**Kick-off: six-axis arm for gluing cells**

Integrators who build gluing cells for vehicle and appliance plants want one floor-standing, six-axis robot arm. It lays two-component adhesive on large panels. With the valve taken off, it also lifts the panels. They buy about 1,000 a year and bolt them into lines that run three shifts.

What they need:

- Payload 210 kg at the tool flange; reach 2.7 m to the wrist centre.
- Work all the way round its foot, with no dead angle.
- At least 100°/s on the three main axes and 150°/s on the wrist axes.
- Repeat a bead within 0.3 mm at the nozzle.
- Hold its pose when power fails.
- Tool face to ISO 9409-1-125.
- Carry a glue valve with a static mixer, fed by two 10 mm glue hoses and two 6 mm air lines from the foot. The lines must follow 180° of tool roll either way. Hoses clog and wear, so a fitter must be able to change them without opening an oil-filled housing.
- Stand on a 200 mm concrete slab, with no pit. Everything that doesn't turn stays within 1.25 m square.
- Be moved by fork truck, on tines 140 x 60 mm.
- Total mass no more than 1,400 kg, for the floors and trucks that customers have.
- 10 to 50 °C, with dust and dripping adhesive.
- Run from our present cabinet, which drives six 400 V servo axes and takes their positions over RS-422.

Making cost should stay near €30,000, most of which will go on drives. We are a machine builder with our own machining and assembly halls. Tooling money for the whole product is capped at €500,000, and skilled welding hours are scarce.

**Design reasoning**

**What the load asks of each axis**

I start with the arm stretched forward. The links are 1,150 mm from shoulder to elbow and 1,200 mm from elbow to wrist, and the shoulder stands 350 mm ahead of the turning axis. The flange is 215 mm past the wrist centre. At the shoulder the payload alone makes 210 × 9.81 × 2.56 = 5.3 kN m, and I estimate that the links and wrist add about 5. At the elbow it is 210 × 9.81 × 1.415 = 2.9 kN m, plus about 1.2 for the forearm's front and the wrist.

Cost pushes me to few drive types: one 30 N m servo motor for all three main axes and one 11 N m motor for all three wrist axes. At 80% efficiency, A2 gives 30 × 240 × 0.8 = 5.76 kN m, which I rate at 5.7. A3 would give 5.3, but its reducer limits it to 4.9, which covers 4.1. A2 falls far short of 10.

A drive twice the size would break the common motor, so A2 gets a counterbalance. A coil spring with the force that I need, 27 kN upright and 37 kN after 242 mm of stroke, stores about 16.5 kJ. At 600 MPa, spring steel holds 1.1 J/cm³, so the spring would weigh about 118 kg. A hydraulic cylinder with two 0.98 litre gas accumulators does it in far less. Bore 60 and rod 36 leave 1,810 mm² of annulus; at 206 bar that pulls 37 kN. With the link at full lean the lever is 214 mm, which takes 8.0 kN m off the drive.

A quick stroke in the heat may bring 295 bar. Round the piston at full stroke the barrel is 60 mm inside and 72 mm outside, so the wall sees 29.5 × (36² + 30²)/(36² − 30²) = 164 MPa, well inside S355. The edges of its oil ports see more, and their fatigue life has to be tested. A disc bursts at 350 bar and vents downward.

**One link arm, on one side**

A link that embraces the forearm would need a second bearing at each joint and would stand where the motors go. I put a single hollow link on the right and bring the forearm back into the robot's middle plane. The cycloidal reducers have their own main bearings, which take the remaining tilt. At the elbow the payload's line passes about 175 mm from the bearing, which makes 0.4 kN m at rest. Sideways acceleration adds more, which the reducer's supplier has to confirm.

Base, column and link arm are ductile iron, with general walls of 16, 14 and 13 mm. The forearm is A356 aluminium with 12 mm walls, since its mass loads both A2 and A3. All four are cored sand castings. At 1,000 a year, patterns are the cheaper tooling; dies for castings this large would break the cap. Weldments would use the hours that we lack. Sand casting asks for draft, for 4 mm of stock on machined faces, and for cores that can be supported and cleaned out.

**More than a full turn**

A fixed end stop would cost the width of dog, buffers and block: about 10° each side, so A1 would stop near ±170°. Instead, the column's dog drags a slider along a slot for 82 mm each way, which gives ±185°. The drive's peak of 12.5 kN m at 298 mm is 42 kN, and the slot's end holds it. In an overrun at full speed the slider ploughs a narrower slot open. I estimate 112 kN over 68 mm, or 7.6 kJ, and both slotted plates are then replaced.

**A slim wrist with its motors elsewhere**

Two 124 mm square motors side by side need 248 mm, and the forearm's front is 236 mm across. So the A4 and A5 motors go behind the elbow, where they also balance a little of the load. Only the A6 motor stays inside, at the wrist. The two long shafts pass it 82 mm off the axis, which leaves 82 − 17 − 62 = 3 mm between its flange and their 34 mm couplings. They are 30 × 1.5 mm tubes; a solid 20 mm bar of this length would whirl at about 2,700 rpm, below the 3,790 that A4 needs.

The spur stages sit ahead of the last reducers, so their play is divided. On A4, 0.24 mm between teeth at a 62 mm radius, divided by 41, moves the nozzle about 0.03 mm at 362 mm from the axis.

A5 swings a fork round a narrow head. Its reducer is on one side and a bearing on the other, with the A6 gears in the second leg. Head and fork are ductile iron, to hold the gears in line. A5's 1,080 N m carries 210 kg up to 0.52 m from the wrist centre, or 0.3 m past the flange, less the fork's own share.

**Glue lines outside, cables inside**

Glue hoses through the wrist would have to pass the A6 reducer, whose 38 mm bore is filled by its input shaft. They would also have to come out past gears and oil. I run them outside from the column up, in conduit and a guide tube. A sprung box on the forearm lays the conduit in a U round a saddle. The saddle travels 420 mm, so it pays out 840 mm. Half a turn of the tool takes roughly √(896² + 817²) − 896 = 320 mm. Two long springs draw the conduit back with 37 to 82 N.

The motor and resolver cables go up through the A1 gear with the hoses: bundles of 39 and 21 mm in a tube of 102. Half a turn of slack lies on a pan under the base. The cables of A3 to A6 then run through the hollow link arm. At the base's rear, a partition keeps the glue unions in a drained bay, away from the resolver board.

Most sheet parts are laser cut and at most folded, with no press tools. Shafts, pins and the cylinder are mostly turned. Reducers, motors, bevel gears, accumulators, hose clamps and seals are bought. Every motor has a 24 V brake that closes without power.

**Floor and assembly**

A2's peak of 14 kN m, the cylinder's 11 at 295 bar and about 2 from the offset weight tilt the foot with some 27 kN m. Across anchor groups about 775 mm apart that is 35 kN, shared by six of the twelve M16 resin anchors. On a diagonal, 27 / 1.09 = 25 kN falls on three, 8 kN each. They go 140 mm deep, through four 30 mm bedplates.

Column, A1 gear and base are joined on the bench, because their screws go in from below. This turret is set on the bedplates and bolted, and only then is the floor drilled through them, so that no pattern has to match. Then come the A2 gear, link arm, forearm, wrist, counterbalance, hose box, valve and connector box. Hoses come out by opening the connector box, the glands and clamps, and the hose box's hood.

**Check against the brief**

- Payload: not shown at A2. I estimate up to 5.6 kN m at rest against 5.7 rated, when the link leans back and the cylinder pulls the same way as the load. A load centred well past the flange leaves nothing to spare. A guess that close proves little: the masses and the gas at 55 °C have to be worked through, and the gas pressure lowered if need be. To be tested.
- Reach: 2,696 mm with A2 at its forward limit, which is 2.7 m as rated. Met.
- Full turn: 370°. Met.
- Speed: 112°/s on the slowest main axis and 172°/s in the wrist. Open under load: the motors reach this as short peaks above 3,000 rpm, not together with rated torque. At 100°/s with the payload, A3 needs 4.1 × 1.75 / 0.8 = 9 kW when stretched, and A2 up to 5.6 × 1.75 / 0.8 = 12 kW when leaning back, each from a 5.4 kW motor; whether its peak curve allows that has to be worked out.
- Repeatability: to be tested.
- Holding without power: a brake on every axis; its grip is to be tested. A2's must also hold the stretched arm when the disc has burst and the cylinder is empty: 10,300 / 240 = 43 N m at the motor. A brake matched to the motor's own 30 N m would slip, so the common motor is ordered with one of 52 N m, a fifth over the load. If it closes in motion, A3's reducer sees 52 × 220 = 11.4 kN m. Gear friction at 80% efficiency makes that 14.3, over its peak of 12. A1's sees 13.7 and A2's 15.6, over their drives' peaks of 12.5 and 14. All three need an emergency-stop rating above these loads, or a larger size. Whether this brake makes the motor longer or dearer, the supplier has to say.
- Tool face: ISO 9409-1-125, with eleven M10 and a 10 mm dowel hole on 125 mm. Met.
- Glue lines: long enough for 180° either way with the wrist straight; bent poses and wear are to be tested. A5 has its full ±125° only with the hose holder turned aside.
- Hose change: no oil room is opened. New hoses have to be drawn through the closed loop in the base, which is to be tested.
- Floor: anchors 140 mm deep in 200; fixed parts about 1.08 × 1.01 m without mating plugs, which have 0.17 m left. Met in size; the anchors' hold has to be calculated from the resin's approval.
- Fork truck: pockets of 156 × 80 mm for tines of 140 × 60. Met.
- Mass: budget 1,163 kg. The castings may bring it to about 1,260, still under 1,400. To be weighed.
- Temperature: the counterbalance is sized for 55 °C; the drives are to be tested.
- Dust and adhesive: missed. The column is open at the top, over the A1 motor and the cables, and needs a cover that isn't in the model yet.
- Cabinet: six 400 V motors; the board at the base reads their resolvers and reports over RS-422. Open until the cabinet's data show that the amplifiers give the main motors 16 A, and 40 A at peak, with field weakening, and that the 24 V supply can feed the brakes and the board with 3 × 2 + 3 × 1.2 + 0.6 = 10.2 A.
- Cost: not costed. Drives, patterns and welding hours have to be priced before release, against the €30,000 and the €500,000.

Other weak spots are mine to watch. The reducers are built to order, so their sizes are estimates until the supplier confirms them. The link arm's brow, where it runs into the shoulder hub, may see about 190 MPa at peak torque. A polished bar of common ductile iron endures only about 200, and a cast skin less, so the link arm isn't yet fit for three shifts. Before release the brow must be made thicker than in the model that follows, at some cost in mass and in room for the cable conduit; how thick has to be worked out from its fatigue life. The small A6 bevel gears are highly loaded; their tooth life must be calculated before release. The spur gears need ground flanks, which we must send out. The slider's ploughing force needs a crash test.

design.py (build123d, millimetres) builds the pieces and their assembly, and ends with product, the parts list, where each made piece names the folder of its shop programs. Part 1 of 6:

FILE: design.py
"""Six-axis arm, 210 kg at 2.7 m, on four bedplates, with dress pack and two-component glue valve."""

import functools
import math
from collections import defaultdict
from typing import NamedTuple

from build123d import *


X, Y, Z = Vector(1, 0, 0), Vector(0, 1, 0), Vector(0, 0, 1)

# ---------------------------------------------------------------- skeleton
PLATE_T, ANCHOR_DEPTH = 30, 140  # heights count from the concrete; the product's z = 0 is the foot of the anchors in it
SHOULDER_X, SHOULDER_Z = 350, PLATE_T + 675
LINK_L, ARM_L, ARM_DROP, FLANGE_X = 1150, 1200, 41, 215
SHOULDER = Vector(SHOULDER_X, 0, SHOULDER_Z)  # origin of the link arm
ELBOW = SHOULDER + Z * LINK_L
FOREARM = ELBOW - Z * ARM_DROP  # origin of the arm
WRIST = FOREARM + X * ARM_L  # origin of the wrist's castings
RANGES = {"A1": [-185, 185], "A2": [-50, 85], "A3": [-210, 65], "A4": [-350, 350], "A5": [-125, 125], "A6": [-350, 350]}

# ---------------------------------------------------------------- shop sizes
STOCK = 4  # left on a cast face that is machined
DRAFT = math.tan(math.radians(2))
LEAD_IN, EDGE_BREAK = 0.8, 0.3
SLIP, WIDE_SLIP = 0.04, 0.16  # taken off a pilot; off one of over 170
SNUG, TIGHT, HARD, PUSH_IN = 0.01, 0.03, 0.06, 0.15  # fits: of a bearing's journal, a thin and a thick pressed shaft, a plastic or rubber-clad spigot
CIRCLIPS = {32: (30.3, 1.6, 1.5, 37.5), 50: (47, 2.15, 2, 57), 35: (37, 1.6, 1.5, 30), 55: (58, 2.15, 2, 49)}  # DIN 471 and 472: groove, its width, thickness, free rim
O_RING_CORD, O_RING_GAP, BACK_UP_T = 3, 2.4, 1.4
DOWEL, GAUGE_DOWEL = (8, 10, 4), (5, 5, 5)  # diameter, pressed length, standing length
DIAMOND_GRIP, DIAMOND_PLAY = 0.02, 0.03  # a diamond pin's shank is p6, its head e7
PITCH = {3: 0.5, 4: 0.7, 5: 0.8, 6: 1, 8: 1.25, 10: 1.5, 12: 1.75, 16: 2, 20: 2.5, 24: 3}
CLEAR = {3: 3.4, 4: 4.5, 5: 5.5, 6: 6.6, 8: 9, 10: 11, 12: 13.5, 16: 17.5, 24: 26}
CAP_HEAD = {4: (7, 3), 5: (8.5, 4), 6: (10, 5), 8: (13, 6), 10: (16, 8), 12: (18, 10), 16: (24, 14)}  # ISO 4762: head, key
COUNTERBORE = {5: 10, 6: 11, 8: 14.5, 10: 17.5, 12: 20, 16: 26}
CENTRE = ((0, 0),)


# ---------------------------------------------------------------- bought drives; the reducers are built to order, and their sizes are estimates
class Reducer(NamedTuple):
    """A cycloidal reducer along z. The case's flange bears on z = 0; its body goes into the housing, toward -z."""
    body_d: float
    body_l: float
    flange_d: float
    flange_t: float
    case_screws: tuple  # thread, count, pitch circle, grip
    carrier_d: float
    back: float  # the carrier's two faces
    face: float
    carrier_screws: tuple  # thread, count, pitch circle
    pilot_d: float
    bore: float
    carrier_rows: tuple = ()  # pitch circle and angles of each row, where the screws aren't on one even ring


class Motor(NamedTuple):
    """A servo motor along +z from its flange."""
    square: float
    flange_t: float
    body_l: float
    length: float
    cap: float
    pilot_d: float
    screw: int
    screw_circle: float


A1_GEAR = Reducer(400, 70, 456, 30, (12, 20, 428, 30), 330, -74, 44, (16, 12, 270), 170, 116)
A2_GEAR = Reducer(340, 38, 396, 58, (12, 24, 369, 36), 300, -40, 62, (16, 18, 230), 90, 52,
                  ((230, range(189, 388, 18)), (120, range(30, 181, 30))))  # the upper six stand further in, where a driver passes under the link arm's brow
A3_GEAR = Reducer(272, 52, 324, 41, (12, 20, 298, 26), 240, -54, 45, (16, 14, 180), 130, 52)
A4_GEAR = Reducer(184, 54, 231.6, 16, (10, 16, 208, 16), 156, -56, 22, (10, 12, 126), 100, 50)
A5_GEAR = Reducer(156, 38, 192, 14, (8, 12, 174, 6), 124, -42, 16, (10, 10, 98), 76, 38)
A6_GEAR = A5_GEAR._replace(carrier_screws=(8, 12, 100), pilot_d=63)
MAIN_MOTOR = Motor(190, 17, 220, 280, 96, 180, 12, 215)  # IEC 60072 flange FF215
WRIST_MOTOR = Motor(124, 12, 215, 233, 78, 110, 8, 130)  # IEC 60072 flange FF130
PILOT_L = 4

# ---------------------------------------------------------------- stops and mastering gauges
BUFFER_W, BUFFER_H, PAD_FACE, PAD_T, BUFFER_BLOCK_T = 44, 56, 14, 24, 20  # a pad on a steel block, which backs on a cast shoulder
BUFFER_BACK = PAD_FACE - PAD_T - BUFFER_BLOCK_T
BUFFER_SCREWS = [(x, BUFFER_BACK + BUFFER_BLOCK_T / 2) for x in (-11, 11)]
# The probe pushes each cartridge's pin across the gap into a vee on the next link: at A1_MASTERED on A1, in the pose as drawn on A2 to A6
GAUGE_REACH, SHORT_GAUGE_REACH, GAUGE_GAP, VEE_DEPTH, A1_MASTERED = 30, 14, 1.5, 3, -20
GAUGE_BLOCK, GAUGE_BLOCK_Z, GAUGE_BLOCK_GRIP, GAUGE_BLOCK_SCREWS = (26, 48, 22), 13, 15, ((0, -16), (0, 16))
GAUGE_BLOCK_PINS, GAUGE_PLATE_PINS = ((8, -9), (-8, 9)), ((-12, 0), (12, 0))  # a round and a diamond pin locate each cartridge's holder
A1_GAUGE_R, A1_GAUGE_ANGLE, A1_GAUGE_SCREWS, A1_GAUGE_PINS = 188, 34, ((-7, 39), (7, 61)), ((8, 39), (-8, 61))
GAUGE_BLOCK_OFF = GAUGE_GAP + GAUGE_REACH - GAUGE_BLOCK[0] / 2  # from the vee's face to the block's middle

# ---------------------------------------------------------------- base
BEDPLATE = ((407, 100), (450, 153), (562, 153), (605, 106))  # half outline: along its diagonal, across
BEDPLATE_CHAMFER = 1
ANCHORS = ((536, -120), (570, 0), (536, 120))
FOOT = ((370, 128), (465, 106), (497, 70))
FOOT_BOLTS, PIN_R, LEVELLER_R = ((460, -58), (460, 58)), 455, 522
FOOT_TOP, BASE_PARTING, BASE_TOP, BASE_DECK, BASE_WALL = 60, 44, 250, 215, 16
BASE_PLANS = ((56, 215, 407, 354), (222, 91, 385, 235), (240, 45, 215, 196))  # z, half flat, half width, half length
TUNNEL = (272, 160, 156, 80)  # fork pockets: y, z, width, height
NICHE_Y, NICHE_Z, NICHE_R = 126, 113, 172
TOWER_X, TOWER_Y, TOWER_SILL, TOWER_TOP = -352, 178, 246, 334
STOP_R, STOP_X, STOP_TRAVEL, STOP_COVER_T = 332, -288, 82, 6  # the column's stop dog runs inside STOP_R and drags a slider
# The slider's two necks run in a slot of the stop track and of the stop cover. Each slot goes on as a narrow one, whose mouth holds the drive's peak
# of 42 kN. In an overrun at full speed the necks plough these open, at about 112 kN over 68 mm: 7.6 kJ. Both plates are then renewed
STOP_SLOT, CRUSH_SLOT, CRUSH_L, CRUSH_ANGLE, TRACK_W, TRACK_T = 24, 14, 73, 61, 56, 10
STOP_DOWEL_D, STOP_DOWEL_PLAY = 12, 0.2  # any cover drops over the base's two dowels, which take the blow in shear
CABLE_TUBE_D, CABLE_TUBE_BORE, TUBE_SEAL_D = 110, 102, 130

# ---------------------------------------------------------------- column
SKIRT_R, SKIRT_Z, SKIRT_TOP, COLUMN_WALL = 240, BASE_TOP + A1_GEAR.face, 432, 14
# x, y from, y to, z from, z to, fullness
COLUMN_ROWS = ((-512, -120, 30, 585, 675, 0.7), (-470, -172, 80, 548, 698, 0.9), (-400, -182, 125, 502, 702, 1), (-310, -174, 158, 446, 696, 1),
               (-210, -158, 178, 402, 694, 1), (-100, -136, 186, 388, 712, 1), (10, -106, 182, 384, 752, 1), (120, -72, 162, 384, 826, 1),
               (230, -56, 126, 398, 872, 0.95), (340, -52, 88, 438, 880, 0.9), (440, -50, 62, 496, 850, 0.85), (510, -44, 44, 575, 790, 0.8))
GUSSET_ROWS = ((-20, -150, 40, 396, 436, 0.9), (70, -196, 40, 388, 474, 0.9), (160, -180, 40, 392, 480, 0.9), (245, -132, 30, 414, 472, 0.9), (325, -62, 20, 444, 464, 0.8))
HATCH = ((-320, -112), (-70, -104), (100, -50), (100, 138), (-100, 166), (-320, 128))  # the column's open top
CHEEK_R, CHEEK_Y, CHEEK_BACK, A2_MOTOR_Y = 215, -58, 86, 18
A1_MOTOR_X, A1_MOTOR_Z = -165, 465
PIVOT_X, PIVOT_Z, PIVOT_FACE, BALANCER_Y, PIN_D = -445, 630, -190, -235, 40
PIVOT_ROOT_D, PIVOT_DEPTH = 60, 68
TAIL_BOSS, TAIL_PAD = (-182, -403, 549), (-432, 712)  # spare mounting boss: y, x, z; pad on top: x, z
HOSE_PAD_Z, HOSE_PAD = 448, ((-82, -195), (-30, -200))
TAIL_HOLE = (-335, 520)  # the cable conduit leaves the column here
A2_BUFFER_R, A2_BUFFERS, A2_DOG = 224, ((-3, -1), (195, 1)), -66  # radius of the stops; angle of each, and the way round that its pad looks

# ---------------------------------------------------------------- link arm
LINK_WALL, LINK_PARTING, LINK_HUB_R, LINK_TOP_R = 13, -255, 201, 170
LINK_WIDTHS = ((0, 204), (200, 186), (415, 146), (620, 128), (810, 127), (970, 143), (LINK_L, LINK_TOP_R))  # z, half width
# z, outer crown, its fall at 250 to the side, inner crown, its fall
LINK_ROWS = ((-220, -262, 10, -100, 4), (0, -338, 50, -132, 10), (220, -396, 66, -160, 50), (440, -418, 72, -182, 84), (660, -420, 76, -196, 96),
             (880, -392, 56, -208, 70), (1100, -338, 12, -226, 8), (1330, -276, 4, -236, 4))
SHOULDER_FACE, ELBOW_FACE = CHEEK_Y - A2_GEAR.face, -225
RECESS_Y, HUB_T = -215, 32
RECESS_EDGE = ((-165, -36), (-84, 56), (30, 94), (130, 76), (215, 22))  # the brow over the shoulder's recess
BROW_BLEND, BROW_BLEND_X = 30, 162  # ahead of the shoulder's cover the brow runs into the hub in a radius
EYE_X, EYE_Z, EYE_R, EYE_FACE = -220, -10, 60, -310
EYE_BORES, EYE_DEPTH, EYE_CIRCLE = (50, 48), 134, 66  # in the outer and the inner ear
LINK_BOSSES, LINK_BOSS_Y = [(x, z) for x in (-76, 76) for z in (446, 597)], -422
LINK_CLAMPS, LINK_CLAMP_Y = (193, 871), -407
ELBOW_COVER_Y, ELBOW_COVER_TILT, ELBOW_COVER_D = -319, 15, 256
A3_BUFFER_R, A3_BUFFERS, A3_BUFFER_Y, A3_DOG = 212, ((33, 1), (-17, -1)), -152, -100

# ---------------------------------------------------------------- arm
ARM_REAR, ARM_FRONT, ARM_R, ARM_WALL = -196, 762, 118, 12
ARM_ROWS = ((-20, -150, 76, -50, 196, 0.66), (110, -158, 88, -30, 188, 0.64), (240, -148, 102, -42, 166, 0.6), (370, -135, 112, -78, 139, 0.57),
            (500, -124, 117, -107, 123, 0.56), (630, -119, 118, -117, 119, 0.56), (ARM_FRONT + STOCK, -ARM_R, ARM_R, -ARM_R, ARM_R, 0.56))
KEEL_ROWS = ((ARM_REAR - STOCK, -86, 86, -166, 194, 1), (-60, -92, 92, -158, 200, 1), (80, -92, 92, -147, 180, 0.95), (220, -84, 84, -133, 130, 0.85),
             (360, -72, 72, -121, 90, 0.75), (500, -56, 56, -113, 50, 0.65), (640, -40, 40, -108, 20, 0.56))
ARM_HUB_R, ARM_HUB_Y, A3_MOTOR_Y = 162, ELBOW_FACE + A3_GEAR.face, 38
SHAFT_Z = 82  # the rear motors and their shafts stand this far over and under the forearm's axis
ARM_PADS, ARM_PAD_Z, ARM_PAD_Y = (-166, 208), 218, 40
NAME_PAD = (610, -129, 226, 52)  # x, y, length, height
WINDOW_X, WINDOW_Z, WINDOW_Y, WINDOW_D = 440, 10, 124, 110  # hand hole at the A6 motor's plugs
WRIST_PILOT_D = 226
WRIST_ANGLES = (8, 24, 42, 60)  # the wrist's screws in each quarter, clear of the two shafts

# ---------------------------------------------------------------- wrist, from its centre
CASE_X, CASE_FLOOR, HOUSING_X, HOUSING_FLOOR = ARM_FRONT - ARM_L - 4.5, -412, -359.5, -338
COLLAR_X, COLLAR_END, COLLAR_HOLE, COLLAR_R, COLLAR_T = -280, -207, 160, 36, 2
HEAD_X, HEAD_FLANGE_R, HEAD_R, HEAD_Y = COLLAR_X + A4_GEAR.face, 78, 60, 50
TRUNNION_Y, TRUNNION_DEPTH, LEG_IN = 53.5, 17, 56  # the head's bearing and oil seal on the gear leg's side
NECK_ROWS = ((-212, -68, 64, -61, 61, 0.62), (-180, -59, 54, -52, 52, 0.66), (-145, -51, 48, -47, 47, 0.7), (-105, -49, 47, -47, 47, 0.72),
             (-65, -47, 47, -47, 47, 0.72), (-20, -46, 46, -47, 47, 0.72))
FORK_R, FORK_IN, FORK_OUT, FORK_NOSE_R = 110, 54, 110, 97
A5_SEAT_Y, A6_SEAT_X = HEAD_Y - A5_GEAR.back, 176
LEG = ((-96, 0), (-72, 54), (0, 82), (84, 73), (164, 46))  # half outline of the gear leg and its cover
LEG_FLOOR, COVER_H = -78, 26
COVER_SCREWS = [(x, s * z) for x, z in ((-68, 36), (-5, 67), (66, 62), (146, 39)) for s in (1, -1)]
TOOL_D, TOOL_CIRCLE, TOOL_BORE, TOOL_BORE_L = 160, 125, 80, 8  # ISO 9409-1-125-11-M10
TOOL_COLLAR_D, TOOL_COLLAR_T, A5_GAUGE_R, A6_GAUGE_R = 206, 4, 122, 100
# the wrist's gears
MODULE, PINION_Z, WHEEL_Z, CROSS_Z, FACE_W, BACKLASH = 2, 20, 62, 50, 18, 0.12
LAY_X, CARTRIDGE_D, CARTRIDGE_Y, CARTRIDGE_STOP = MODULE * CROSS_Z, 50, (33, 85), 76
CROSS_SHOULDERS, CROSS_SEAL_Y, GEAR_POCKET_D, GEAR_CORE_D = (46, 70), 58, 108, 102
# module, teeth, face, hub, hub's end, bore, key, diameter over the tips, dish of the front in modules
A5_MITRE, A6_MITRE = (3, 22, 13, 44, 52, 32, 6, 70, 3), (2.5, 18, 11, 26, 32, 14, 4, 47, 1.5)
END_FLOAT, WAVE_GAP = 1, 2  # behind a floating bearing's loose ring; behind one that a wave washer loads
A5_WHEEL_X, A4_WHEEL_X, COUPLING_X, SHAFT_D, PLUG_IN = -408, -382, -480, 20, 40
SHAFT_TUBE_D, SHAFT_TUBE_WALL, STUB_L, SHAFT_FLOAT = 30, 1.5, 48, 4

# ---------------------------------------------------------------- counterbalance, along it from its pivot
PIVOT = Vector(PIVOT_X, BALANCER_Y, PIVOT_Z)
EYE = SHOULDER + Vector(EYE_X, BALANCER_Y, EYE_Z)
BALANCER_L = (EYE - PIVOT).length
BORE_D, ROD_D, MOUTH_D, BORE_END = 60, 36, 63, 372  # beyond the piston's travel the bore widens, so that the seal passes the ports untouched
CAP_FOOT, CAP_END, BARREL_FOOT, BARREL_END, PORT_AT, EAR_FOOT, SPLAY = 44, 92, 71, 483, 388, 38, 22
CAP_FLOOR, LOCK_NUT_T = 68, 9
PISTON_AT, PISTON_L, ROD_L = 78, 44, 392

# ---------------------------------------------------------------- connector box
JBOX_Y, JBOX_Z, JBOX_DEPTH, JBOX_T = 185, (58, 332), (216, 108), 2
PANEL_W, PANEL_H, PANEL_T, PANEL_RIM, MEDIA_EDGE = 366, 282, 3, 20, -55
GASKET_T, GASKET_GAP, SPACER_D = 6, 4, 8  # the clinch nuts' shoulders set the squeeze
BOARD_L, BOARD_W, BOARD_T, BOARD_LIFT = 150, 90, 1.6, 10
BOARD_HOLES = [(x, y) for x in (-70, 0, 70) for y in (-40, 40)]
BOARD_AT = (TOWER_X - 72, 145)
RESOLVER_PLUGS, DATA_PLUG = [(22 * k - 55, 28) for k in range(6)], (-56, 0)
DATA_NETS = ("+24V", "GND", "TX_P", "TX_N", "RX_P", "RX_N")

# ---------------------------------------------------------------- dress pack
HOSE_D, CONDUIT_D, GUIDE_D, GROMMET_BORE = 70, 55, 75, 16
WRIST_HOSE_D = 65  # one size under the others, so that it winds round the wrist
CLAMP_W, CLAMP_H, SMALL_CLAMP_H, CLAMP_FOOT = 36, 55, 44, 12
GUIDE_Y, UPPER_BALL_Y, BALL_D, INNER_BALL_D, BALL_NECK = LINK_CLAMP_Y - CLAMP_H, -528, 110, 100, (76, 54)
SMALL_BALL_D, SHOULDER_STEM, ELBOW_STEM, ELBOW_BORE = 78, 125, 47, 33
LOWER_MOUTH, UPPER_MOUTH, CONDUIT_MOUTH = 236, 37, 255
BOX_PLAN = ((-320, 60), (-156, -78), (402, -78), (430, -50), (430, 362), (402, 390), (-156, 390), (-320, 252))
CARRIER_T, TRAY_T, HOOD_T, HOOD_LIP, BOX_H, STRAP_T = 8, 3, 2, 14, 125, 8
BOX_Z = ARM_PAD_Z + CARRIER_T
BOX_HOSE_Z, OUTLET_Y, INLET_Y = 277, 10, 302
SADDLE_X, SADDLE_R, SADDLE_NOSE, SADDLE_TRAVEL, RAIL_Z, RAIL_GAP, RAIL_D = -112, 108, 20, 420, 330, 90, 25
ARM_CLAMPS, ARM_CLAMP_TURN = ((470, -175), (325, -125)), 45
HOLDER_X, HOLDER_LEAN, HOLDER_ROD, HOLDER_Z = 205, 20, (28, 104, 352), 247
BRACKET_T, VALVE_W, VALVE_D, MIXER_END = 14, 66, 36, -362
VALVE_X = FLANGE_X + BRACKET_T + VALVE_D / 2


# ================================================================ ways of drawing
def on(origin, normal):
    """A work plane that looks along normal."""
    normal = Vector(normal)
    return Plane(origin, Y if abs(normal.X) > 0.5 else X, normal)


def side(y, x=0, z=0):
    """The plane at y, seen from the link arm's side: its points are (x, z)."""
    return on((x, y, z), -Y)


def level(z, x=0, y=0):
    return on((x, y, z), Z)


def shifted(plane, point, turn=0):
    return Plane(plane.location * Pos(*point) * Rot(0, 0, turn))


def polar(r, angle):
    return (r * math.cos(math.radians(angle)), r * math.sin(math.radians(angle)))


def ring(count, circle, start=None):
    """Points on a pitch circle, half a step off the x axis unless start is given."""
    return [polar(circle / 2, (180 / count if start is None else start) + 360 * k / count) for k in range(count)]


def swung(points, angle):
    c, s = polar(1, angle)
    return [(x * c - y * s, x * s + y * c) for x, y in points]


def mirrored(half):
    """A whole outline from its half over the x axis."""
    return [*((x, -y) for x, y in half), *((x, y) for x, y in reversed(half) if y)]


def outline(points, radius=0):
    """A closed polygon; a point's third number, or radius, rounds its corner."""
    with BuildSketch() as sketch:
        Polygon(*[p[:2] for p in points], align=None)
        for p in points:
            if r := p[2] if len(p) > 2 else radius:
                fillet(sketch.vertices().sort_by_distance((p[0], p[1], 0))[0], r)
    return sketch.sketch


def oblong(length, width, radius=0, at=(0, 0)):
    x, y = at
    return outline([(x + i * length / 2, y + j * width / 2) for i, j in ((-1, -1), (1, -1), (1, 1), (-1, 1))], radius)


def slot_outline(path, width):
    with BuildSketch() as sketch:
        for a, b in zip(path, path[1:]):
            run = Vector(b) - Vector(a)
            with Locations(Vector(a) + run / 2):
                SlotCenterToCenter(run.length, width, rotation=math.degrees(math.atan2(run.Y, run.X)))
    return sketch.sketch


def prism(sketch, plane, height, mode=Mode.ADD):
    extrude(plane * sketch, height, dir=plane.z_dir, mode=mode)


def spun(profile, plane=Plane.XY, mode=Mode.ADD):
    """Revolves a profile of (radius, height) about the plane's normal."""
    revolve(plane.location * (Plane.XZ * outline(profile)), Axis(plane.origin, plane.z_dir), mode=mode)


def drum(d, z0, z1, plane=Plane.XY, mode=Mode.ADD, bore=0):
    spun([(bore / 2, z0), (d / 2, z0), (d / 2, z1), (bore / 2, z1)], plane, mode)


def boss(plane, d, depth, slope=0.08):
    """A cast boss that ends on the plane, with stock for facing."""
    spun([(0, -depth), (d / 2 + slope * (depth + STOCK), -depth), (d / 2, STOCK), (0, STOCK)], plane)


def stacked(*layers, mode=Mode.ADD):
    """A ruled loft through (plane, sketch) layers."""
    loft([plane * sketch for plane, sketch in layers], ruled=True, mode=mode)


def hull(rows, wall=0):
    """A smooth body along x, drafted from y = 0; with wall, the room inside it. Fullness 0.56 is round, 1 nearly square."""
    sections = []
    for x, y0, y1, z0, z1, full in rows:
        mid, edges = (z0 + z1) / 2, []
        for y in (y0 + wall, y1 - wall):
            for z in (z0 + wall, z1 - wall):
                lean = math.copysign(full * abs(y) * DRAFT, mid - z)
                edges.append(Edge.make_bezier((x, 0, z), (x, full * y, z + lean), (x, y, mid + full * (z - mid)), (x, y, mid)))
        sections.append(Wire([edges[0], edges[1], edges[3], edges[2]]))
    return Solid.make_loft(sections)


class Cut(NamedTuple):
    """A machined feature at points of a plane: from rise over the plane to depth under it."""
    kind: str
    plane: Plane
    points: tuple
    d: float
    depth: float
    rise: float = 0
    inner: float = 0  # what is open before the cut
    pitch: float = 0

    @property
    def core_d(self):
        return round(self.d - self.pitch + 0.01, 1)

    @property
    def core_depth(self):
        return self.depth + 3 * self.pitch


def faced(plane, d, inner=0, points=CENTRE, rise=STOCK + 1):
    return Cut("face", plane, points, d, 0, rise, inner)


def skimmed(plane, path, d=50, rise=STOCK + 1):
    return Cut("skim", plane, path, d, 0, rise)


def seat(plane, d, depth, inner=0, points=CENTRE):
    """An H7 bore with a lead-in."""
    return Cut("seat", plane, points, d, depth, 0, inner)


def pocket(plane, d, depth, inner=0, points=CENTRE):
    return Cut("pocket", plane, points, d, depth, 0, inner)


def rimmed(plane, d, depth):
    """The outside of a cast flange, milled round."""
    return Cut("rim", plane, CENTRE, d, depth)


def slotted(plane, path, width, depth):
    return Cut("slot", plane, path, width, depth)


def veed(plane, path, depth=VEE_DEPTH):
    """A groove of 90 degrees."""
    return Cut("vee", plane, path, 2 * depth, depth, 1)


def drilled(plane, points, d, depth, rise=0):
    return Cut("drill", plane, points, d, depth, rise)


def reamed(plane, points, d, depth):
    return Cut("ream", plane, points, d, depth)


def jig_reamed(plane, points, d, depth):
    """Reamed right down to the drill's point."""
    return Cut("jig", plane, points, d, depth)


def tapped(plane, points, d, depth, pitch=0, rise=0):
    return Cut("tap", plane, points, d, depth, rise, 0, pitch or PITCH[d])


def sunk(plane, points, d, rise):
    """A counterbore or spot face with its floor on the plane."""
    return Cut("sink", plane, points, d, 0, rise)


def cutter(cut):
    """What one feature takes away, about its plane's origin."""
    r, top, floor = cut.d / 2, cut.rise, -cut.depth
    point = lambda radius, z: [(radius, z), (0, z - radius / math.tan(math.radians(59)))]
    with BuildPart() as tool:
        if cut.kind in ("slot", "skim"):
            prism(slot_outline(cut.points, cut.d), level(floor), top - floor)
        elif cut.kind == "vee":
            (a, b), half = map(Vector, cut.points), top - floor
            prism(outline([(0, floor), (half, top), (-half, top)]), Plane(a, Z.cross(b - a), b - a), (b - a).length)
            for tip in (a, b):
                spun([(0, floor), (half, top), (0, top)], Plane(tip, Z.cross(b - a), Z))
        elif cut.kind in ("drill", "jig"):
            spun([(0, top), (r, top), *point(r, floor)])
        elif cut.kind == "tap":
            spun([(0, top), (r, top), (r, floor), (cut.core_d / 2, floor), *point(cut.core_d / 2, -cut.core_depth)])
        elif cut.kind == "ream":
            spun([(0, top), (r, top), (r, floor), (r - 0.1, floor), *point(r - 0.1, floor - 2)])
        elif cut.kind == "rim":
            drum(cut.d + 40, floor, top + STOCK + 1, bore=cut.d)
        elif cut.kind == "seat":
            spun([(0, 0), (r + LEAD_IN, 0), (r, -LEAD_IN), (r, floor), (0, floor)])
        else:
            drum(cut.d, floor, top)
    return tool.part


def machine(cuts):
    """Takes the features from the part that is being built."""
    tools = []
    for cut in cuts:
        tool = cutter(cut)
        tools += [tool.moved(cut.plane.location * Pos(*p)) for p in (CENTRE if cut.kind in ("slot", "skim", "vee") else cut.points)]
    if tools:
        add(tools, mode=Mode.SUBTRACT)


def case_points(gear):
    return ring(*gear.case_screws[1:3])


def carrier_points(gear):
    return [polar(circle / 2, a) for circle, angles in gear.carrier_rows for a in angles] or ring(*gear.carrier_screws[1:])


def case_dowel(gear):
    return [(gear.case_screws[2] / 2, 0)]


def carrier_dowel(gear):
    return [(gear.carrier_screws[2] / 2, 0)]


def motor_points(motor):
    return ring(4, motor.screw_circle)


def case_seat(plane, gear, face_d, depth, rise=STOCK + 1, tap_depth=0):
    """Face, bore, screw ring and dowel hole for a reducer's case."""
    thread, cored = gear.case_screws[0], gear.body_d - 2 * STOCK
    return [faced(plane, face_d, cored, rise=rise), seat(plane, gear.body_d, depth, cored),
            tapped(plane, case_points(gear), thread, tap_depth or 2 * thread), reamed(plane, case_dowel(gear), 8, 11)]


def carrier_seat(plane, gear, face_d, grip, cored, rise=STOCK + 1, deep=False):
    """Face, pilot, screw holes and dowel hole of a flange that is screwed to a reducer's carrier; a back that lies deep is spot-faced through the holes."""
    thread, points = gear.carrier_screws[0], [(x, -y) for x, y in carrier_points(gear)]
    back = on(plane.origin - plane.z_dir * grip, -plane.z_dir)
    return [faced(plane, face_d, cored, rise=rise), seat(plane, gear.pilot_d, PILOT_L + 1, cored), reamed(plane, carrier_dowel(gear), 8, 11),
            drilled(plane, points, CLEAR[thread], grip + STOCK),
            Cut("back", plane, points, COUNTERBORE[thread], grip + STOCK + 1, -grip, CLEAR[thread]) if deep else sunk(back, carrier_points(gear), COUNTERBORE[thread], STOCK + 1)]


def motor_seat(plane, motor, face_d, cored, gap=1, tap_depth=16):
    return [faced(plane, face_d, cored), seat(plane, motor.pilot_d, PILOT_L + gap, cored), tapped(plane, motor_points(motor), motor.screw, tap_depth)]


def buffer_planes(plane, radius, stops):
    """Where each buffer stands; its pad looks along y."""
    return [shifted(plane, polar(radius, angle), angle + 90 - 90 * way) for angle, way in stops]


def buffer_seat(plane):
    """Floor and shoulder are milled in one cut."""
    middle = (PAD_FACE + BUFFER_BACK) / 2 + 1
    return [skimmed(plane, [(s * (BUFFER_W / 2 + 1), middle) for s in (-1, 1)], 2 * (middle - BUFFER_BACK), BUFFER_H), tapped(plane, BUFFER_SCREWS, 8, 21)]


def post_seat(plane):
    return [sunk(plane, CENTRE, 26, STOCK + 2), tapped(plane, CENTRE, 12, 19)]


def oil_port(plane, depth):
    return [sunk(plane, CENTRE, 26, STOCK + 1), tapped(plane, CENTRE, 16, 14, 1.5), drilled(plane, CENTRE, 12, depth)]


def small_port(plane, depth, rise=STOCK + 1):
    return [sunk(plane, CENTRE, 17.5, rise), tapped(plane, CENTRE, 10, 10, 1), drilled(plane, CENTRE, 8, depth)]


class Round(NamedTuple):
    """A turned piece along z: where it starts, then each step's (diameter, end), outside and inside."""
    start: float
    outside: tuple
    inside: tuple = ()
    cuts: tuple = ()
    threads: tuple = ()
    ramp: float = 0  # a seal that comes in from the end meets ramps of 1 in 4 and this height

    def contour(self, steps, way, edge=0.5):
        """The steps as (radius, z), their standing edges chamfered; way is 1 outside and -1 inside."""
        points, z0 = [], self.start
        for k, (d, z1) in enumerate(steps):
            r = d / 2
            before, after = [min(edge, way * (d - steps[j][0]) / 2) if 0 <= j < len(steps) else edge for j in (k - 1, k + 1)]
            points += [(r - way * before, z0), (r, z0 + before)] if before > 0 else [(r, z0)]
            high, long = (self.ramp, 4 * self.ramp) if self.ramp and way < 0 else (after, after)
            points += [(r, z1 - long), (r - way * high, z1)] if after > 0 else [(r, z1)]
            z0 = z1
        return [p for p, q in zip(points, [None, *points]) if not q or math.dist(p, q) > 1e-6]

    @property
    def end(self):
        return self.outside[-1][1]

    @property
    def profile(self):
        return self.contour(self.outside, 1) + (self.contour(self.inside, -1)[::-1] or [(0, self.end), (0, self.start)])


def turned(sizes):
    with BuildPart() as piece:
        spun(sizes.profile)
        machine(sizes.cuts)
    return piece.part


def thread(male, d, start, end, pitch=0):
    start, end = [(0, 0, v) if isinstance(v, (int, float)) else tuple(v) for v in (start, end)]
    return {"male": male, "d": d, "pitch": pitch or PITCH[d], "from": start, "to": end}


KEYS = {4: (4, 2.5), 6: (6, 3.5), 8: (7, 4), 10: (8, 5)}  # DIN 6885: height and depth in the shaft, by width


def clip_groove(d, face, way):
    """The steps up to the end of a circlip's groove, which lies on that side of the face that the circlip bears on."""
    root, width, *_ = CIRCLIPS[round(d)]
    z0, z1 = sorted((face, face + way * width))
    return [(d, z0), (root, z1)]


def key_seat(shaft_d, width, z, length):
    reach = (length - width) / 2
    return slotted(on((shaft_d / 2, 0, z), X), [(0, -reach), (0, reach)], width, KEYS[width][1])._replace(rise=1)


def keyway_top(bore, width):
    return bore / 2 + KEYS[width][0] - KEYS[width][1] + 0.3


def keyway(bore, width, z0, z1):
    top = keyway_top(bore, width)
    prism(oblong(top, width, 0, (top / 2, 0)), level(z0), z1 - z0, Mode.SUBTRACT)


def spur_outline(teeth):
    """Involute teeth of 20 degrees, one of them on the x axis."""
    pitch_r = MODULE * teeth / 2
    base_r, root_r, tip_r = pitch_r * math.cos(math.radians(20)), pitch_r - 1.25 * MODULE, pitch_r + MODULE
    involute = lambda r: math.tan(math.acos(base_r / r)) - math.acos(base_r / r)
    half = lambda r: math.degrees((math.pi * MODULE / 2 - BACKLASH) / 2 / pitch_r + involute(pitch_r) - involute(max(r, base_r)))
    low = max(base_r, root_r)
    with BuildSketch() as gear:
        with BuildLine():
            edges = []
            for k in range(teeth):
                at = lambda r, s: polar(r, 360 * k / teeth + s * half(r))
                for s in (-1, 1):
                    edges.append(Edge.make_three_point_arc(at(low, s), at((low + tip_r) / 2, s), at(tip_r, s)))
                    if low > root_r:
                        edges.append(Edge.make_line(at(root_r, s), at(low, s)))
                edges.append(Edge.make_three_point_arc(at(tip_r, -1), at(tip_r, 0), at(tip_r, 1)))
                edges.append(Edge.make_line(at(root_r, 1), polar(root_r, 360 * (k + 1) / teeth - half(root_r))))
            add(edges)
        make_face()
    return gear.sketch


class Panel(NamedTuple):
    """A flat of sheet metal: its outline, anticlockwise; holes (x, y, d) or windows (x, y, length, width, radius);
    flaps (number of the edge, angle, Panel), each with x along its edge and y away from the bend; cut-outs of any other shape."""
    points: list
    holes: list = ()
    flaps: list = ()
    cutouts: list = ()

    def edge(self, k):
        """The frame of the flap on edge k, and the edge's length."""
        a, b = Vector(self.points[k][:2]), Vector(self.points[(k + 1) % len(self.points)][:2])
        return Plane(b, a - b, Z).location, (a - b).length


def flap(points, k, angle, height, holes=()):
    length = Panel(points).edge(k)[1]
    return k, angle, Panel([(0, 0), (length, 0), (length, height), (0, height)], holes)


def panel_face(panel):
    with BuildSketch() as flat:
        add(outline(panel.points))
        for x, y, *size in panel.holes:
            with Locations((x, y)):
                Circle(size[0] / 2, mode=Mode.SUBTRACT) if len(size) == 1 else RectangleRounded(*size, mode=Mode.SUBTRACT)
        for cutout in panel.cutouts:
            add(cutout, mode=Mode.SUBTRACT)
    return flat.sketch


def flat_part(panel, t, edge_break, hinged):
    """The outline and the windows are broken on both sides, but not the edges where a bend joins."""
    bends = [(frame * Pos(length / 2, 0)).position for frame, length in (panel.edge(k) for k, *_ in panel.flaps)]
    joins = lambda p: hinged and abs(p.Y) < 0.01 or any(math.hypot(p.X - bend.X, p.Y - bend.Y) < 0.01 for bend in bends)
    with BuildPart(mode=Mode.PRIVATE) as flat:
        prism(panel_face(panel), Plane.XY, t)
        below, *_, above = flat.edges().group_by(Axis.Z)
        if edge_break:
            chamfer([edge for edge in below + above if not (edge.is_closed or joins(edge @ 0.5))], edge_break)
    return flat.part


def fold(panel, t, edge_break, place, hinged=False):
    add(place * flat_part(panel, t, edge_break, hinged))
    for k, angle, child in panel.flaps:
        frame, length = panel.edge(k)
        centre = place * frame * Pos(0, 0, 2 * t)
        revolve(place * frame * (Plane.XZ * oblong(length, t, 0, (length / 2, t / 2))), centre.x_axis, angle)
        fold(child, t, edge_break, centre * Rot(angle, 0, 0) * Pos(0, 0, -2 * t), True)


def sheet_metal(panel, t, cuts=(), edge_break=EDGE_BREAK):
    """Flaps fold up, with an inside radius of one thickness."""
    with BuildPart() as piece:
        fold(panel, t, edge_break, Location())
        machine(cuts)
    return piece.part


def holes(points, d):
    return [(x, y, d) for x, y in points]


def hexagon(flats):
    return outline(ring(6, flats / math.cos(math.pi / 6), 0))


# ================================================================ base
DIAGONALS = (45, 135, 225, 315)
BASE_BOLTS = [p for a in DIAGONALS for p in swung(FOOT_BOLTS, a)]
BASE_PINS = [polar(PIN_R, a) for a in (135, 315)]
TOWER_FACE = on((TOWER_X, 0, 0), -X)
BOX_SCREWS = [(y, z) for y in (-140, 140) for z in (90, 290)]
STOP_COVER_SCREWS = [(x, s * y) for x, y in ((-336, 110), (-322, 156)) for s in (1, -1)]
STOP_PATH, TRACK_PATH = [mirrored([(STOP_X + x, STOP_TRAVEL + y), (STOP_X, STOP_TRAVEL)]) for x, y in (polar(CRUSH_L, CRUSH_ANGLE), polar(CRUSH_L - 10, CRUSH_ANGLE))]
STOP_COVER_PINS, TRACK_FLOOR, TRACK_SCREWS = mirrored([(-329, 133)]), level(TOWER_SILL - TRACK_T), mirrored([(-246, 60)])
A1_GAUGE_PAD = level(SKIRT_Z - A1_GEAR.flange_t - GAUGE_GAP - GAUGE_REACH, *polar(A1_GAUGE_R, A1_GAUGE_ANGLE))  # the cartridge hangs in the niche
BASE_EARTH = (20, 232)
PAN_FACE, PAN_T, PAN_SCREWS = on(Z * BASE_PARTING, -Z), 2, mirrored([(-341, 80), (334, 80)])
TOWER_CUTS = [tapped(TOWER_FACE, [(-y, -z) for y, z in (*BOX_SCREWS, BASE_EARTH)], 8, 16)]
BASE_CUTS = [
    *(skimmed(on(Z * PLATE_T, -Z), swung([(385, -175), (385, 135), (430, 135), (430, -135), (475, -135), (475, 135)], a)) for a in DIAGONALS),
    *carrier_seat(level(BASE_TOP), A1_GEAR, 410, BASE_TOP - BASE_DECK, 100),
    seat(level(BASE_TOP - PILOT_L - 1), CABLE_TUBE_D, 36, 100),
    sunk(level(FOOT_TOP), BASE_BOLTS, 50, STOCK), pocket(on(Z * PLATE_T, -Z), CLEAR[24], 34, points=BASE_BOLTS),
    seat(on(Z * PLATE_T, -Z), 30, 34, points=[(x, -y) for x, y in BASE_PINS]),
    skimmed(level(TOWER_TOP), [(-290, -215), (-300, -130), (-332, -190), (-332, 190), (-300, 130), (-290, 190)]),
    *(slotted(level(TOWER_SILL + 1), (TRACK_PATH[k - 1], TRACK_PATH[k]), TRACK_W, TRACK_T + 1) for k in range(4)), tapped(TRACK_FLOOR, TRACK_SCREWS, 10, 18),
    tapped(level(TOWER_TOP), STOP_COVER_SCREWS, 10, 18), reamed(level(TOWER_TOP), STOP_COVER_PINS, STOP_DOWEL_D, 19), tapped(PAN_FACE, PAN_SCREWS, 6, 12),
    skimmed(A1_GAUGE_PAD, [(0, 20), (0, 66)], 38, 22), tapped(A1_GAUGE_PAD, A1_GAUGE_SCREWS, 6, 9), reamed(A1_GAUGE_PAD, A1_GAUGE_PINS, 5, 6),
]


def base_plan(flat, width, length, inset=0):
    with BuildSketch() as plan:
        with BuildLine():
            for s in (1, -1):
                a, b = (s * (flat - inset * 0.7), -s * (width - inset)), (s * (flat - inset * 0.7), s * (width - inset))
                ThreePointArc(a, (s * (length - inset * 1.2), 0), b)
                Line(b, (-b[0], b[1]))
        make_face()
    return plan.sketch


def base_niche(grow=0):
    """The open pocket in the base's front."""
    with BuildPart() as niche:
        stacked(*((level(z), oblong(400, 2 * (y + grow), 12, (270, 0))) for z, y in ((NICHE_Z - grow, NICHE_Y), (270, NICHE_Y + 6))))
        spun([(0, 60), (NICHE_R + 7 - grow, 60), (NICHE_R - 1 - grow, 280), (0, 280)], mode=Mode.SUBTRACT)
    return niche.part


def fork_tunnels(grow=0):
    y, z, width, height = TUNNEL
    with BuildPart() as tunnels:
        for s in (1, -1):
            prism(oblong(width + 2 * grow, height + 2 * grow, 16 + grow, (s * y, z)), on(X * -300, X), 600)
    return tunnels.part


@functools.cache
def base_skin():
    _, flat, width, length = BASE_PLANS[0]
    with BuildPart() as skin:
        stacked((level(BASE_PARTING), base_plan(flat, width, length, -1)), *((level(z), base_plan(*plan)) for z, *plan in BASE_PLANS))
        stacked(*((level(z), base_plan(flat, width, length, inset)) for z, inset in ((BASE_PARTING, -8), (55, -7))))
        spun([(0, 220), (203, 220), (200, BASE_TOP + STOCK), (0, BASE_TOP + STOCK)])
        stacked(*((A1_GAUGE_PAD.offset(z), oblong(34 + more, 52 + more, 10, (0, 48))) for z, more in ((-12, 2), (STOCK, 0))))
        add(base_niche(), mode=Mode.SUBTRACT)
        for a in DIAGONALS:
            pad = lambda less: outline(swung(mirrored([(r + (less if r < 400 else -less), t - less) for r, t in FOOT]), a), 14)
            stacked((level(PLATE_T - STOCK), pad(1.5)), (level(BASE_PARTING), pad(0)), (level(FOOT_TOP + 2), pad(1.5)))
        with BuildPart() as tower:
            stacked(*((level(z), outline(mirrored([(TOWER_X, y), (-110, y)]), 6)) for z, y in ((BASE_PARTING, TOWER_Y + 8), (TOWER_TOP + STOCK, TOWER_Y - 2))))
            spun([(0, TOWER_SILL), (STOP_R - 2, TOWER_SILL, 6), (STOP_R + 2, 345), (0, 345)], mode=Mode.SUBTRACT)
        prism(oblong(40, 2 * JBOX_Y + 6, 0, (TOWER_X - 20, 0)), level(55), 20, Mode.SUBTRACT)
    return skin.part


@functools.cache
def base_room():
    """Open below, with ways for the cables from the rear and up through the deck."""
    (z0, *low), (z1, *high), _ = BASE_PLANS
    with BuildPart() as room:
        stacked((level(20), base_plan(*low, BASE_WALL + 8)), (level(z0), base_plan(*low, BASE_WALL + 10)), (level(z1), base_plan(*high, BASE_WALL)))
        drum(900, BASE_DECK - STOCK, 300, mode=Mode.SUBTRACT)
        add([base_niche(BASE_WALL), fork_tunnels(BASE_WALL - 2)], mode=Mode.SUBTRACT)
        prism(oblong(2 * (TOWER_Y - BASE_WALL), 188, 12, (0, 114)), on(X * (TOWER_X + 22), X), 200)
        prism(oblong(220, 124, 20, (0, 142)), on(X * (TOWER_X - 20), X), 60)
        drum(100, 200, BASE_TOP + 20)
    return room.part


def make_base():
    with BuildPart() as base:
        add(base_skin())
        add([base_room(), fork_tunnels()], mode=Mode.SUBTRACT)
        machine(BASE_CUTS + TOWER_CUTS)
    return base.part


# ================================================================ column
SKIRT_FACE = on(Z * SKIRT_Z, -Z)
CHEEK_FACE = side(CHEEK_Y, SHOULDER_X, SHOULDER_Z)
A1_MOTOR_FACE = level(A1_MOTOR_Z, A1_MOTOR_X)
A2_MOTOR_FACE = on(SHOULDER + Y * A2_MOTOR_Y, Y)
PIVOT_SEAT = side(PIVOT_FACE, PIVOT_X, PIVOT_Z)
DECK_Z, DECK_TOP = 394, 418  # the floor between the A1 gear and the column's well
# The A1 oil seal and its wiper go from above into a collar, which stands over the floor and its two drains
SEAL_COLLAR_D, SEAL_COLLAR_TOP = 156, DECK_TOP + 8
WELL_DRAINS = [drilled(on((x, math.sqrt(SKIRT_R ** 2 - x ** 2), DECK_TOP + 3), Y), CENTRE, 12, 115) for x in (40, -70)]
DECK_FACE = on(Z * DECK_Z, -Z)
A2_STOPS = buffer_planes(CHEEK_FACE, A2_BUFFER_R, A2_BUFFERS)
TIE_POST = level(A1_MOTOR_Z, -20, 124)
A1_PLUG, A2_PLUG = on((0, SKIRT_R - 3, 380), Y), level(SHOULDER_Z + CHEEK_R - 3, SHOULDER_X, -13)
A1_NOTCH, NOTCH_SCREWS = side(-SKIRT_R - 1, -40, 384), ((-24, 0), (24, 0))
EAR_TOP = 927  # the lifting ear's flat rests on the fixture
COLUMN_CUTS = [
    skimmed(level(EAR_TOP), [(168, -100), (168, 50)], rise=8),
    *case_seat(SKIRT_FACE, A1_GEAR, 2 * SKIRT_R + 10, 32),
    faced(DECK_FACE, 160, CABLE_TUBE_D + 6, rise=2), seat(DECK_FACE, 140, 12, CABLE_TUBE_D + 6), seat(DECK_FACE, TUBE_SEAL_D, SEAL_COLLAR_TOP - DECK_Z + 1, CABLE_TUBE_D + 6),
    *case_seat(CHEEK_FACE, A2_GEAR, A2_GEAR.flange_d + 4, 42, 9), *(cut for plane in A2_STOPS for cut in buffer_seat(plane)),
    faced(PIVOT_SEAT, 140), seat(PIVOT_SEAT, PIVOT_ROOT_D, PIVOT_DEPTH), tapped(PIVOT_SEAT.offset(-PIVOT_DEPTH), CENTRE, 12, 22),
    sunk(side(*TAIL_BOSS), CENTRE, 40, STOCK + 1), tapped(side(*TAIL_BOSS), CENTRE, 12, 14),
    *motor_seat(A1_MOTOR_FACE, MAIN_MOTOR, 250, 70, O_RING_GAP), *motor_seat(A2_MOTOR_FACE, MAIN_MOTOR, 256, 70, O_RING_GAP, 21),
    skimmed(level(HOSE_PAD_Z), [(-135, -195), *HOSE_PAD, (-10, -200)]), tapped(level(HOSE_PAD_Z), HOSE_PAD, 12, 21),
    *post_seat(TIE_POST), *oil_port(A1_PLUG, 40), *oil_port(A2_PLUG, 48),
    skimmed(A1_NOTCH, [(-70, 0), (40, 0)]), tapped(A1_NOTCH, NOTCH_SCREWS, 6, 10),
]

@functools.cache
def column_skin():
    axis = on(SHOULDER, Y)
    with BuildPart() as skin:
        add(hull(COLUMN_ROWS))
        spun([(0, SKIRT_Z - STOCK), (SKIRT_R, SKIRT_Z - STOCK), (SKIRT_R, 374), (SKIRT_R - 2, 376), (SKIRT_R - 2, SKIRT_TOP, 6), (90, SKIRT_TOP + 22), (0, SKIRT_TOP + 22)])
        add(hull(GUSSET_ROWS))
        spun([(0, CHEEK_Y - STOCK), (CHEEK_R - 4, CHEEK_Y - STOCK), (CHEEK_R + 1, 0), (CHEEK_R - 3, CHEEK_BACK + 2, 26), (0, CHEEK_BACK + 2)], axis)
        # stop lug in front, lifting ear behind
        for corners in (((190, 62), (222, 50), (256, 6), (256, -10), (190, -14)), ((190, 120), (296, 128), (302, 143), (190, 156))):
            lug = lambda less: outline([polar(r - less, a + less / 4 * (1 if a < sum(c[1] for c in corners) / len(corners) else -1)) for r, a in corners], 14)
            stacked(*((side(y, SHOULDER_X, SHOULDER_Z), lug(less)) for y, less in ((CHEEK_Y - 2, 5), (0, 0), (14, 5))))
        with BuildPart():  # the shoulders behind the two buffers, which run out as ribs
            for angle, way in A2_BUFFERS:
                rib = lambda corners: outline([polar(r, angle - way * a) for r, a in corners][::-way], 3)
                stacked((CHEEK_FACE.offset(-18), rib(((180, 6), (248, 6.5), (213, 35), (180, 35)))), (CHEEK_FACE.offset(BUFFER_H - 2), rib(((180, 7), (244, 7), (226, 15), (180, 16)))))
            spun([(0, -30), (203, -30), (206, BUFFER_H), (0, BUFFER_H)], CHEEK_FACE, Mode.SUBTRACT)
        boss(side(*TAIL_BOSS), 32, 40)
        x, z = TAIL_PAD
        stacked(*((side(y), oblong(56 - 2 * less, 60 - 2 * less, 5, (x, z - 30))) for y, less in ((-130, 4), (0, 0), (40, 1.5))))
        boss(PIVOT_SEAT, 124, 90, 0.05)
        spun([(0, STOCK - PIVOT_DEPTH), (22, STOCK - PIVOT_DEPTH, 4), (PIVOT_ROOT_D / 2 - STOCK, STOCK), (0, STOCK)], PIVOT_SEAT, Mode.SUBTRACT)
        (x0, y0), (x1, y1) = HOSE_PAD
        stacked(*((side(y), oblong(x1 - x0 + 36 + more, 40 + more, 6, ((x0 + x1) / 2, HOSE_PAD_Z - 19))) for y, more in ((y0 - 20, 0), (-100, 6))))
        stacked((A1_NOTCH.offset(-20), oblong(80, 32, 6)), (A1_NOTCH.offset(STOCK), oblong(76, 28, 4)))
    return skin.part


@functools.cache
def column_rooms():
    """The well for the A1 motor and the cables, the two gear chambers and the A2 motor's bowl."""
    axis = on(SHOULDER, Y)
    with BuildPart() as well:
        add(hull(COLUMN_ROWS[1:11], COLUMN_WALL))
        prism(outline([(-470, DECK_TOP), (235, DECK_TOP, 20), (430, 505, 10), (430, 560), (215, 850, 20), (100, 860), (-470, 860)]), side(300), 600, Mode.INTERSECT)
        prism(outline([(40, -60), (62, -160, 20), (165, -146, 20), (215, -100, 20), (215, 0), (40, 0)]), level(DECK_TOP + 4), 30)
        drum(364, -100, 200, axis, Mode.SUBTRACT)
        drum(2 * CHEEK_R, -100, CHEEK_Y + 38, axis, Mode.SUBTRACT)
        prism(outline(HATCH, 40), level(600), 300)
        spun([(0, A1_MOTOR_Z), (127, A1_MOTOR_Z), (134, A1_MOTOR_Z + 30), (134, 800), (0, 800)], level(0, A1_MOTOR_X))
        drum(150, 60, 148, side(0, A1_MOTOR_X + 10, 720))
        drum(72, 100, 340, TIE_POST)
        spun([(0, 380), (130, 380), (122, A1_MOTOR_Z + STOCK), (0, A1_MOTOR_Z + STOCK)], level(0, A1_MOTOR_X), Mode.SUBTRACT)
        drum(SEAL_COLLAR_D, DECK_Z, SEAL_COLLAR_TOP, mode=Mode.SUBTRACT)
        spun([(0, -3), (TUBE_SEAL_D / 2 - 2, -3), (TUBE_SEAL_D / 2 + 3, 0), (TUBE_SEAL_D / 2 + 3, 74), (0, 74)], level(SEAL_COLLAR_TOP))
        prism(oblong(36, 100, 12, (0, 32)), TIE_POST.offset(STOCK), -70, Mode.SUBTRACT)
        spun([(0, 0), (54, 0), (52, -PIVOT_DEPTH - 4), (18, -PIVOT_DEPTH - 38), (0, -PIVOT_DEPTH - 38)], PIVOT_SEAT, Mode.SUBTRACT)
        prism(oblong(56, 110, 20, (0, -30)), A2_STOPS[1].offset(-34), 64, Mode.SUBTRACT)
        drum(70, 100, 215, side(0, *TAIL_HOLE))
        drum(80, -520, -380, on((0, 0, 545), X))
        prism(oblong(124, 84, 24, (-38, 622)), on(X * -494, X), 30)
    with BuildPart() as lower:
        r = A1_GEAR.body_d / 2
        spun([(0, 270), (r - STOCK, 270), (r - STOCK, SKIRT_Z + 26), (r + 3, SKIRT_Z + 34), (r + 3, DECK_Z, 8), (58, DECK_Z), (58, SEAL_COLLAR_TOP + 6), (0, SEAL_COLLAR_TOP + 6)])
        prism(outline(mirrored([(-96, 80), (-140, 104), (-172, 104), (-199, 36)]), 16), level(DECK_Z - 6), 44)
        drum(70, 380, A1_MOTOR_Z + 20, level(0, A1_MOTOR_X))
    with BuildPart() as cheek:
        r = A2_GEAR.body_d / 2 - STOCK
        spun([(0, -90), (r, -90), (r, -16), (35, -16), (35, A2_MOTOR_Y + STOCK), (124, A2_MOTOR_Y + STOCK), (130, 2), (162, 2, 10), (168, 175), (0, 175)], axis)
    return well.part, lower.part, cheek.part


def make_column():
    with BuildPart() as column:
        add(column_skin())
        for room in column_rooms():
            add(room, mode=Mode.SUBTRACT)
        machine(COLUMN_CUTS + WELL_DRAINS)
    return column.part


# ================================================================ link arm
SHOULDER_SEAT, ELBOW_SEAT = on(Y * SHOULDER_FACE, Y), on((0, ELBOW_FACE, LINK_L), Y)
SHOULDER_LID = side(RECESS_Y)
ELBOW_LID = on((0, ELBOW_COVER_Y, LINK_L), (0, *polar(1, 180 - ELBOW_COVER_TILT)))
SHOULDER_LID_SCREWS, ELBOW_LID_SCREWS = [polar(146, a) for a in (5, -50, -105, -152)], ring(4, 236)
EYE_SEAT = side(EYE_FACE, EYE_X, EYE_Z)
CLAMP_HOLES = ((-58, 0), (58, 0))
NOTCH_R, NOTCH_ANGLES = LINK_TOP_R + 2, (52, 132)
A3_NOTCHES = [Plane(side(LINK_PARTING + 4, 0, LINK_L).location * Rot(0, 0, a - 90) * Pos(0, NOTCH_R) * Rot(-90, 0, 0)) for a in NOTCH_ANGLES]
A2_GAUGE_Y, A2_GAUGE_R = -84, A2_GEAR.flange_d / 2 + GAUGE_GAP + GAUGE_REACH
A2_GAUGE = Plane(side(A2_GAUGE_Y).location * Rot(0, 0, A2_DOG) * on(X * A2_GAUGE_R, X).location)  # through the stop dog, at the reducer's case
LINK_RIM_CUTS = [*(tapped(plane, NOTCH_SCREWS, 6, 9) for plane in A3_NOTCHES), jig_reamed(A3_NOTCHES[0], GAUGE_PLATE_PINS, 5, 6),
                 tapped(ELBOW_LID, ELBOW_LID_SCREWS, 6, 12), tapped(A2_GAUGE, CENTRE, 8, 35)]
LINK_EARTH = side(ELBOW_FACE - HUB_T, -50, LINK_L + 10)
LINK_CUTS = [
    *carrier_seat(SHOULDER_SEAT, A2_GEAR, 2 * LINK_HUB_R - 5, HUB_T, 60, deep=True), *carrier_seat(ELBOW_SEAT, A3_GEAR, 2 * LINK_TOP_R, HUB_T, 60, 12),
    faced(EYE_SEAT, 84, rise=16), seat(EYE_SEAT, EYE_BORES[0], 58, EYE_BORES[1] - 0.5), seat(EYE_SEAT, EYE_BORES[1], EYE_DEPTH), tapped(EYE_SEAT, ring(4, EYE_CIRCLE), 6, 13),
    skimmed(on(Y * (A2_GAUGE_Y - 12), Y), swung([(A2_GAUGE_R + 11, -40), (A2_GAUGE_R + 11, 40)], -A2_DOG), 22, 26),
    sunk(side(LINK_BOSS_Y), LINK_BOSSES, 40, STOCK + 1), tapped(side(LINK_BOSS_Y), LINK_BOSSES, 12, 12),
    *(skimmed(side(LINK_CLAMP_Y, 0, z), [(-110, 0), (80, 0)]) for z in LINK_CLAMPS),
    *(skimmed(side(LINK_PARTING + 20, 0, LINK_L), swung([(NOTCH_R + 11, -54), (NOTCH_R + 11, 54)], a), 22, 36) for a in NOTCH_ANGLES),
    *(tapped(side(LINK_CLAMP_Y, 0, z), CLAMP_HOLES, 8, 14) for z in LINK_CLAMPS),
    tapped(SHOULDER_LID, SHOULDER_LID_SCREWS, 6, 12), sunk(LINK_EARTH, [(9, 0)], 44, STOCK + 1), tapped(LINK_EARTH, CENTRE, 8, 14),
]


def link_outline(inset):
    edge = [(half - inset, z) for z, half in LINK_WIDTHS]
    with BuildSketch() as sketch:
        with BuildLine():
            for s in (1, -1):
                Spline([(s * x, z) for x, z in edge], tangents=((0, 1), (0, 1)))
            for (r, z), s in ((edge[0], -1), (edge[-1], 1)):
                ThreePointArc((r, z), (0, z + s * r), (-r, z))
        make_face()
    return sketch.sketch
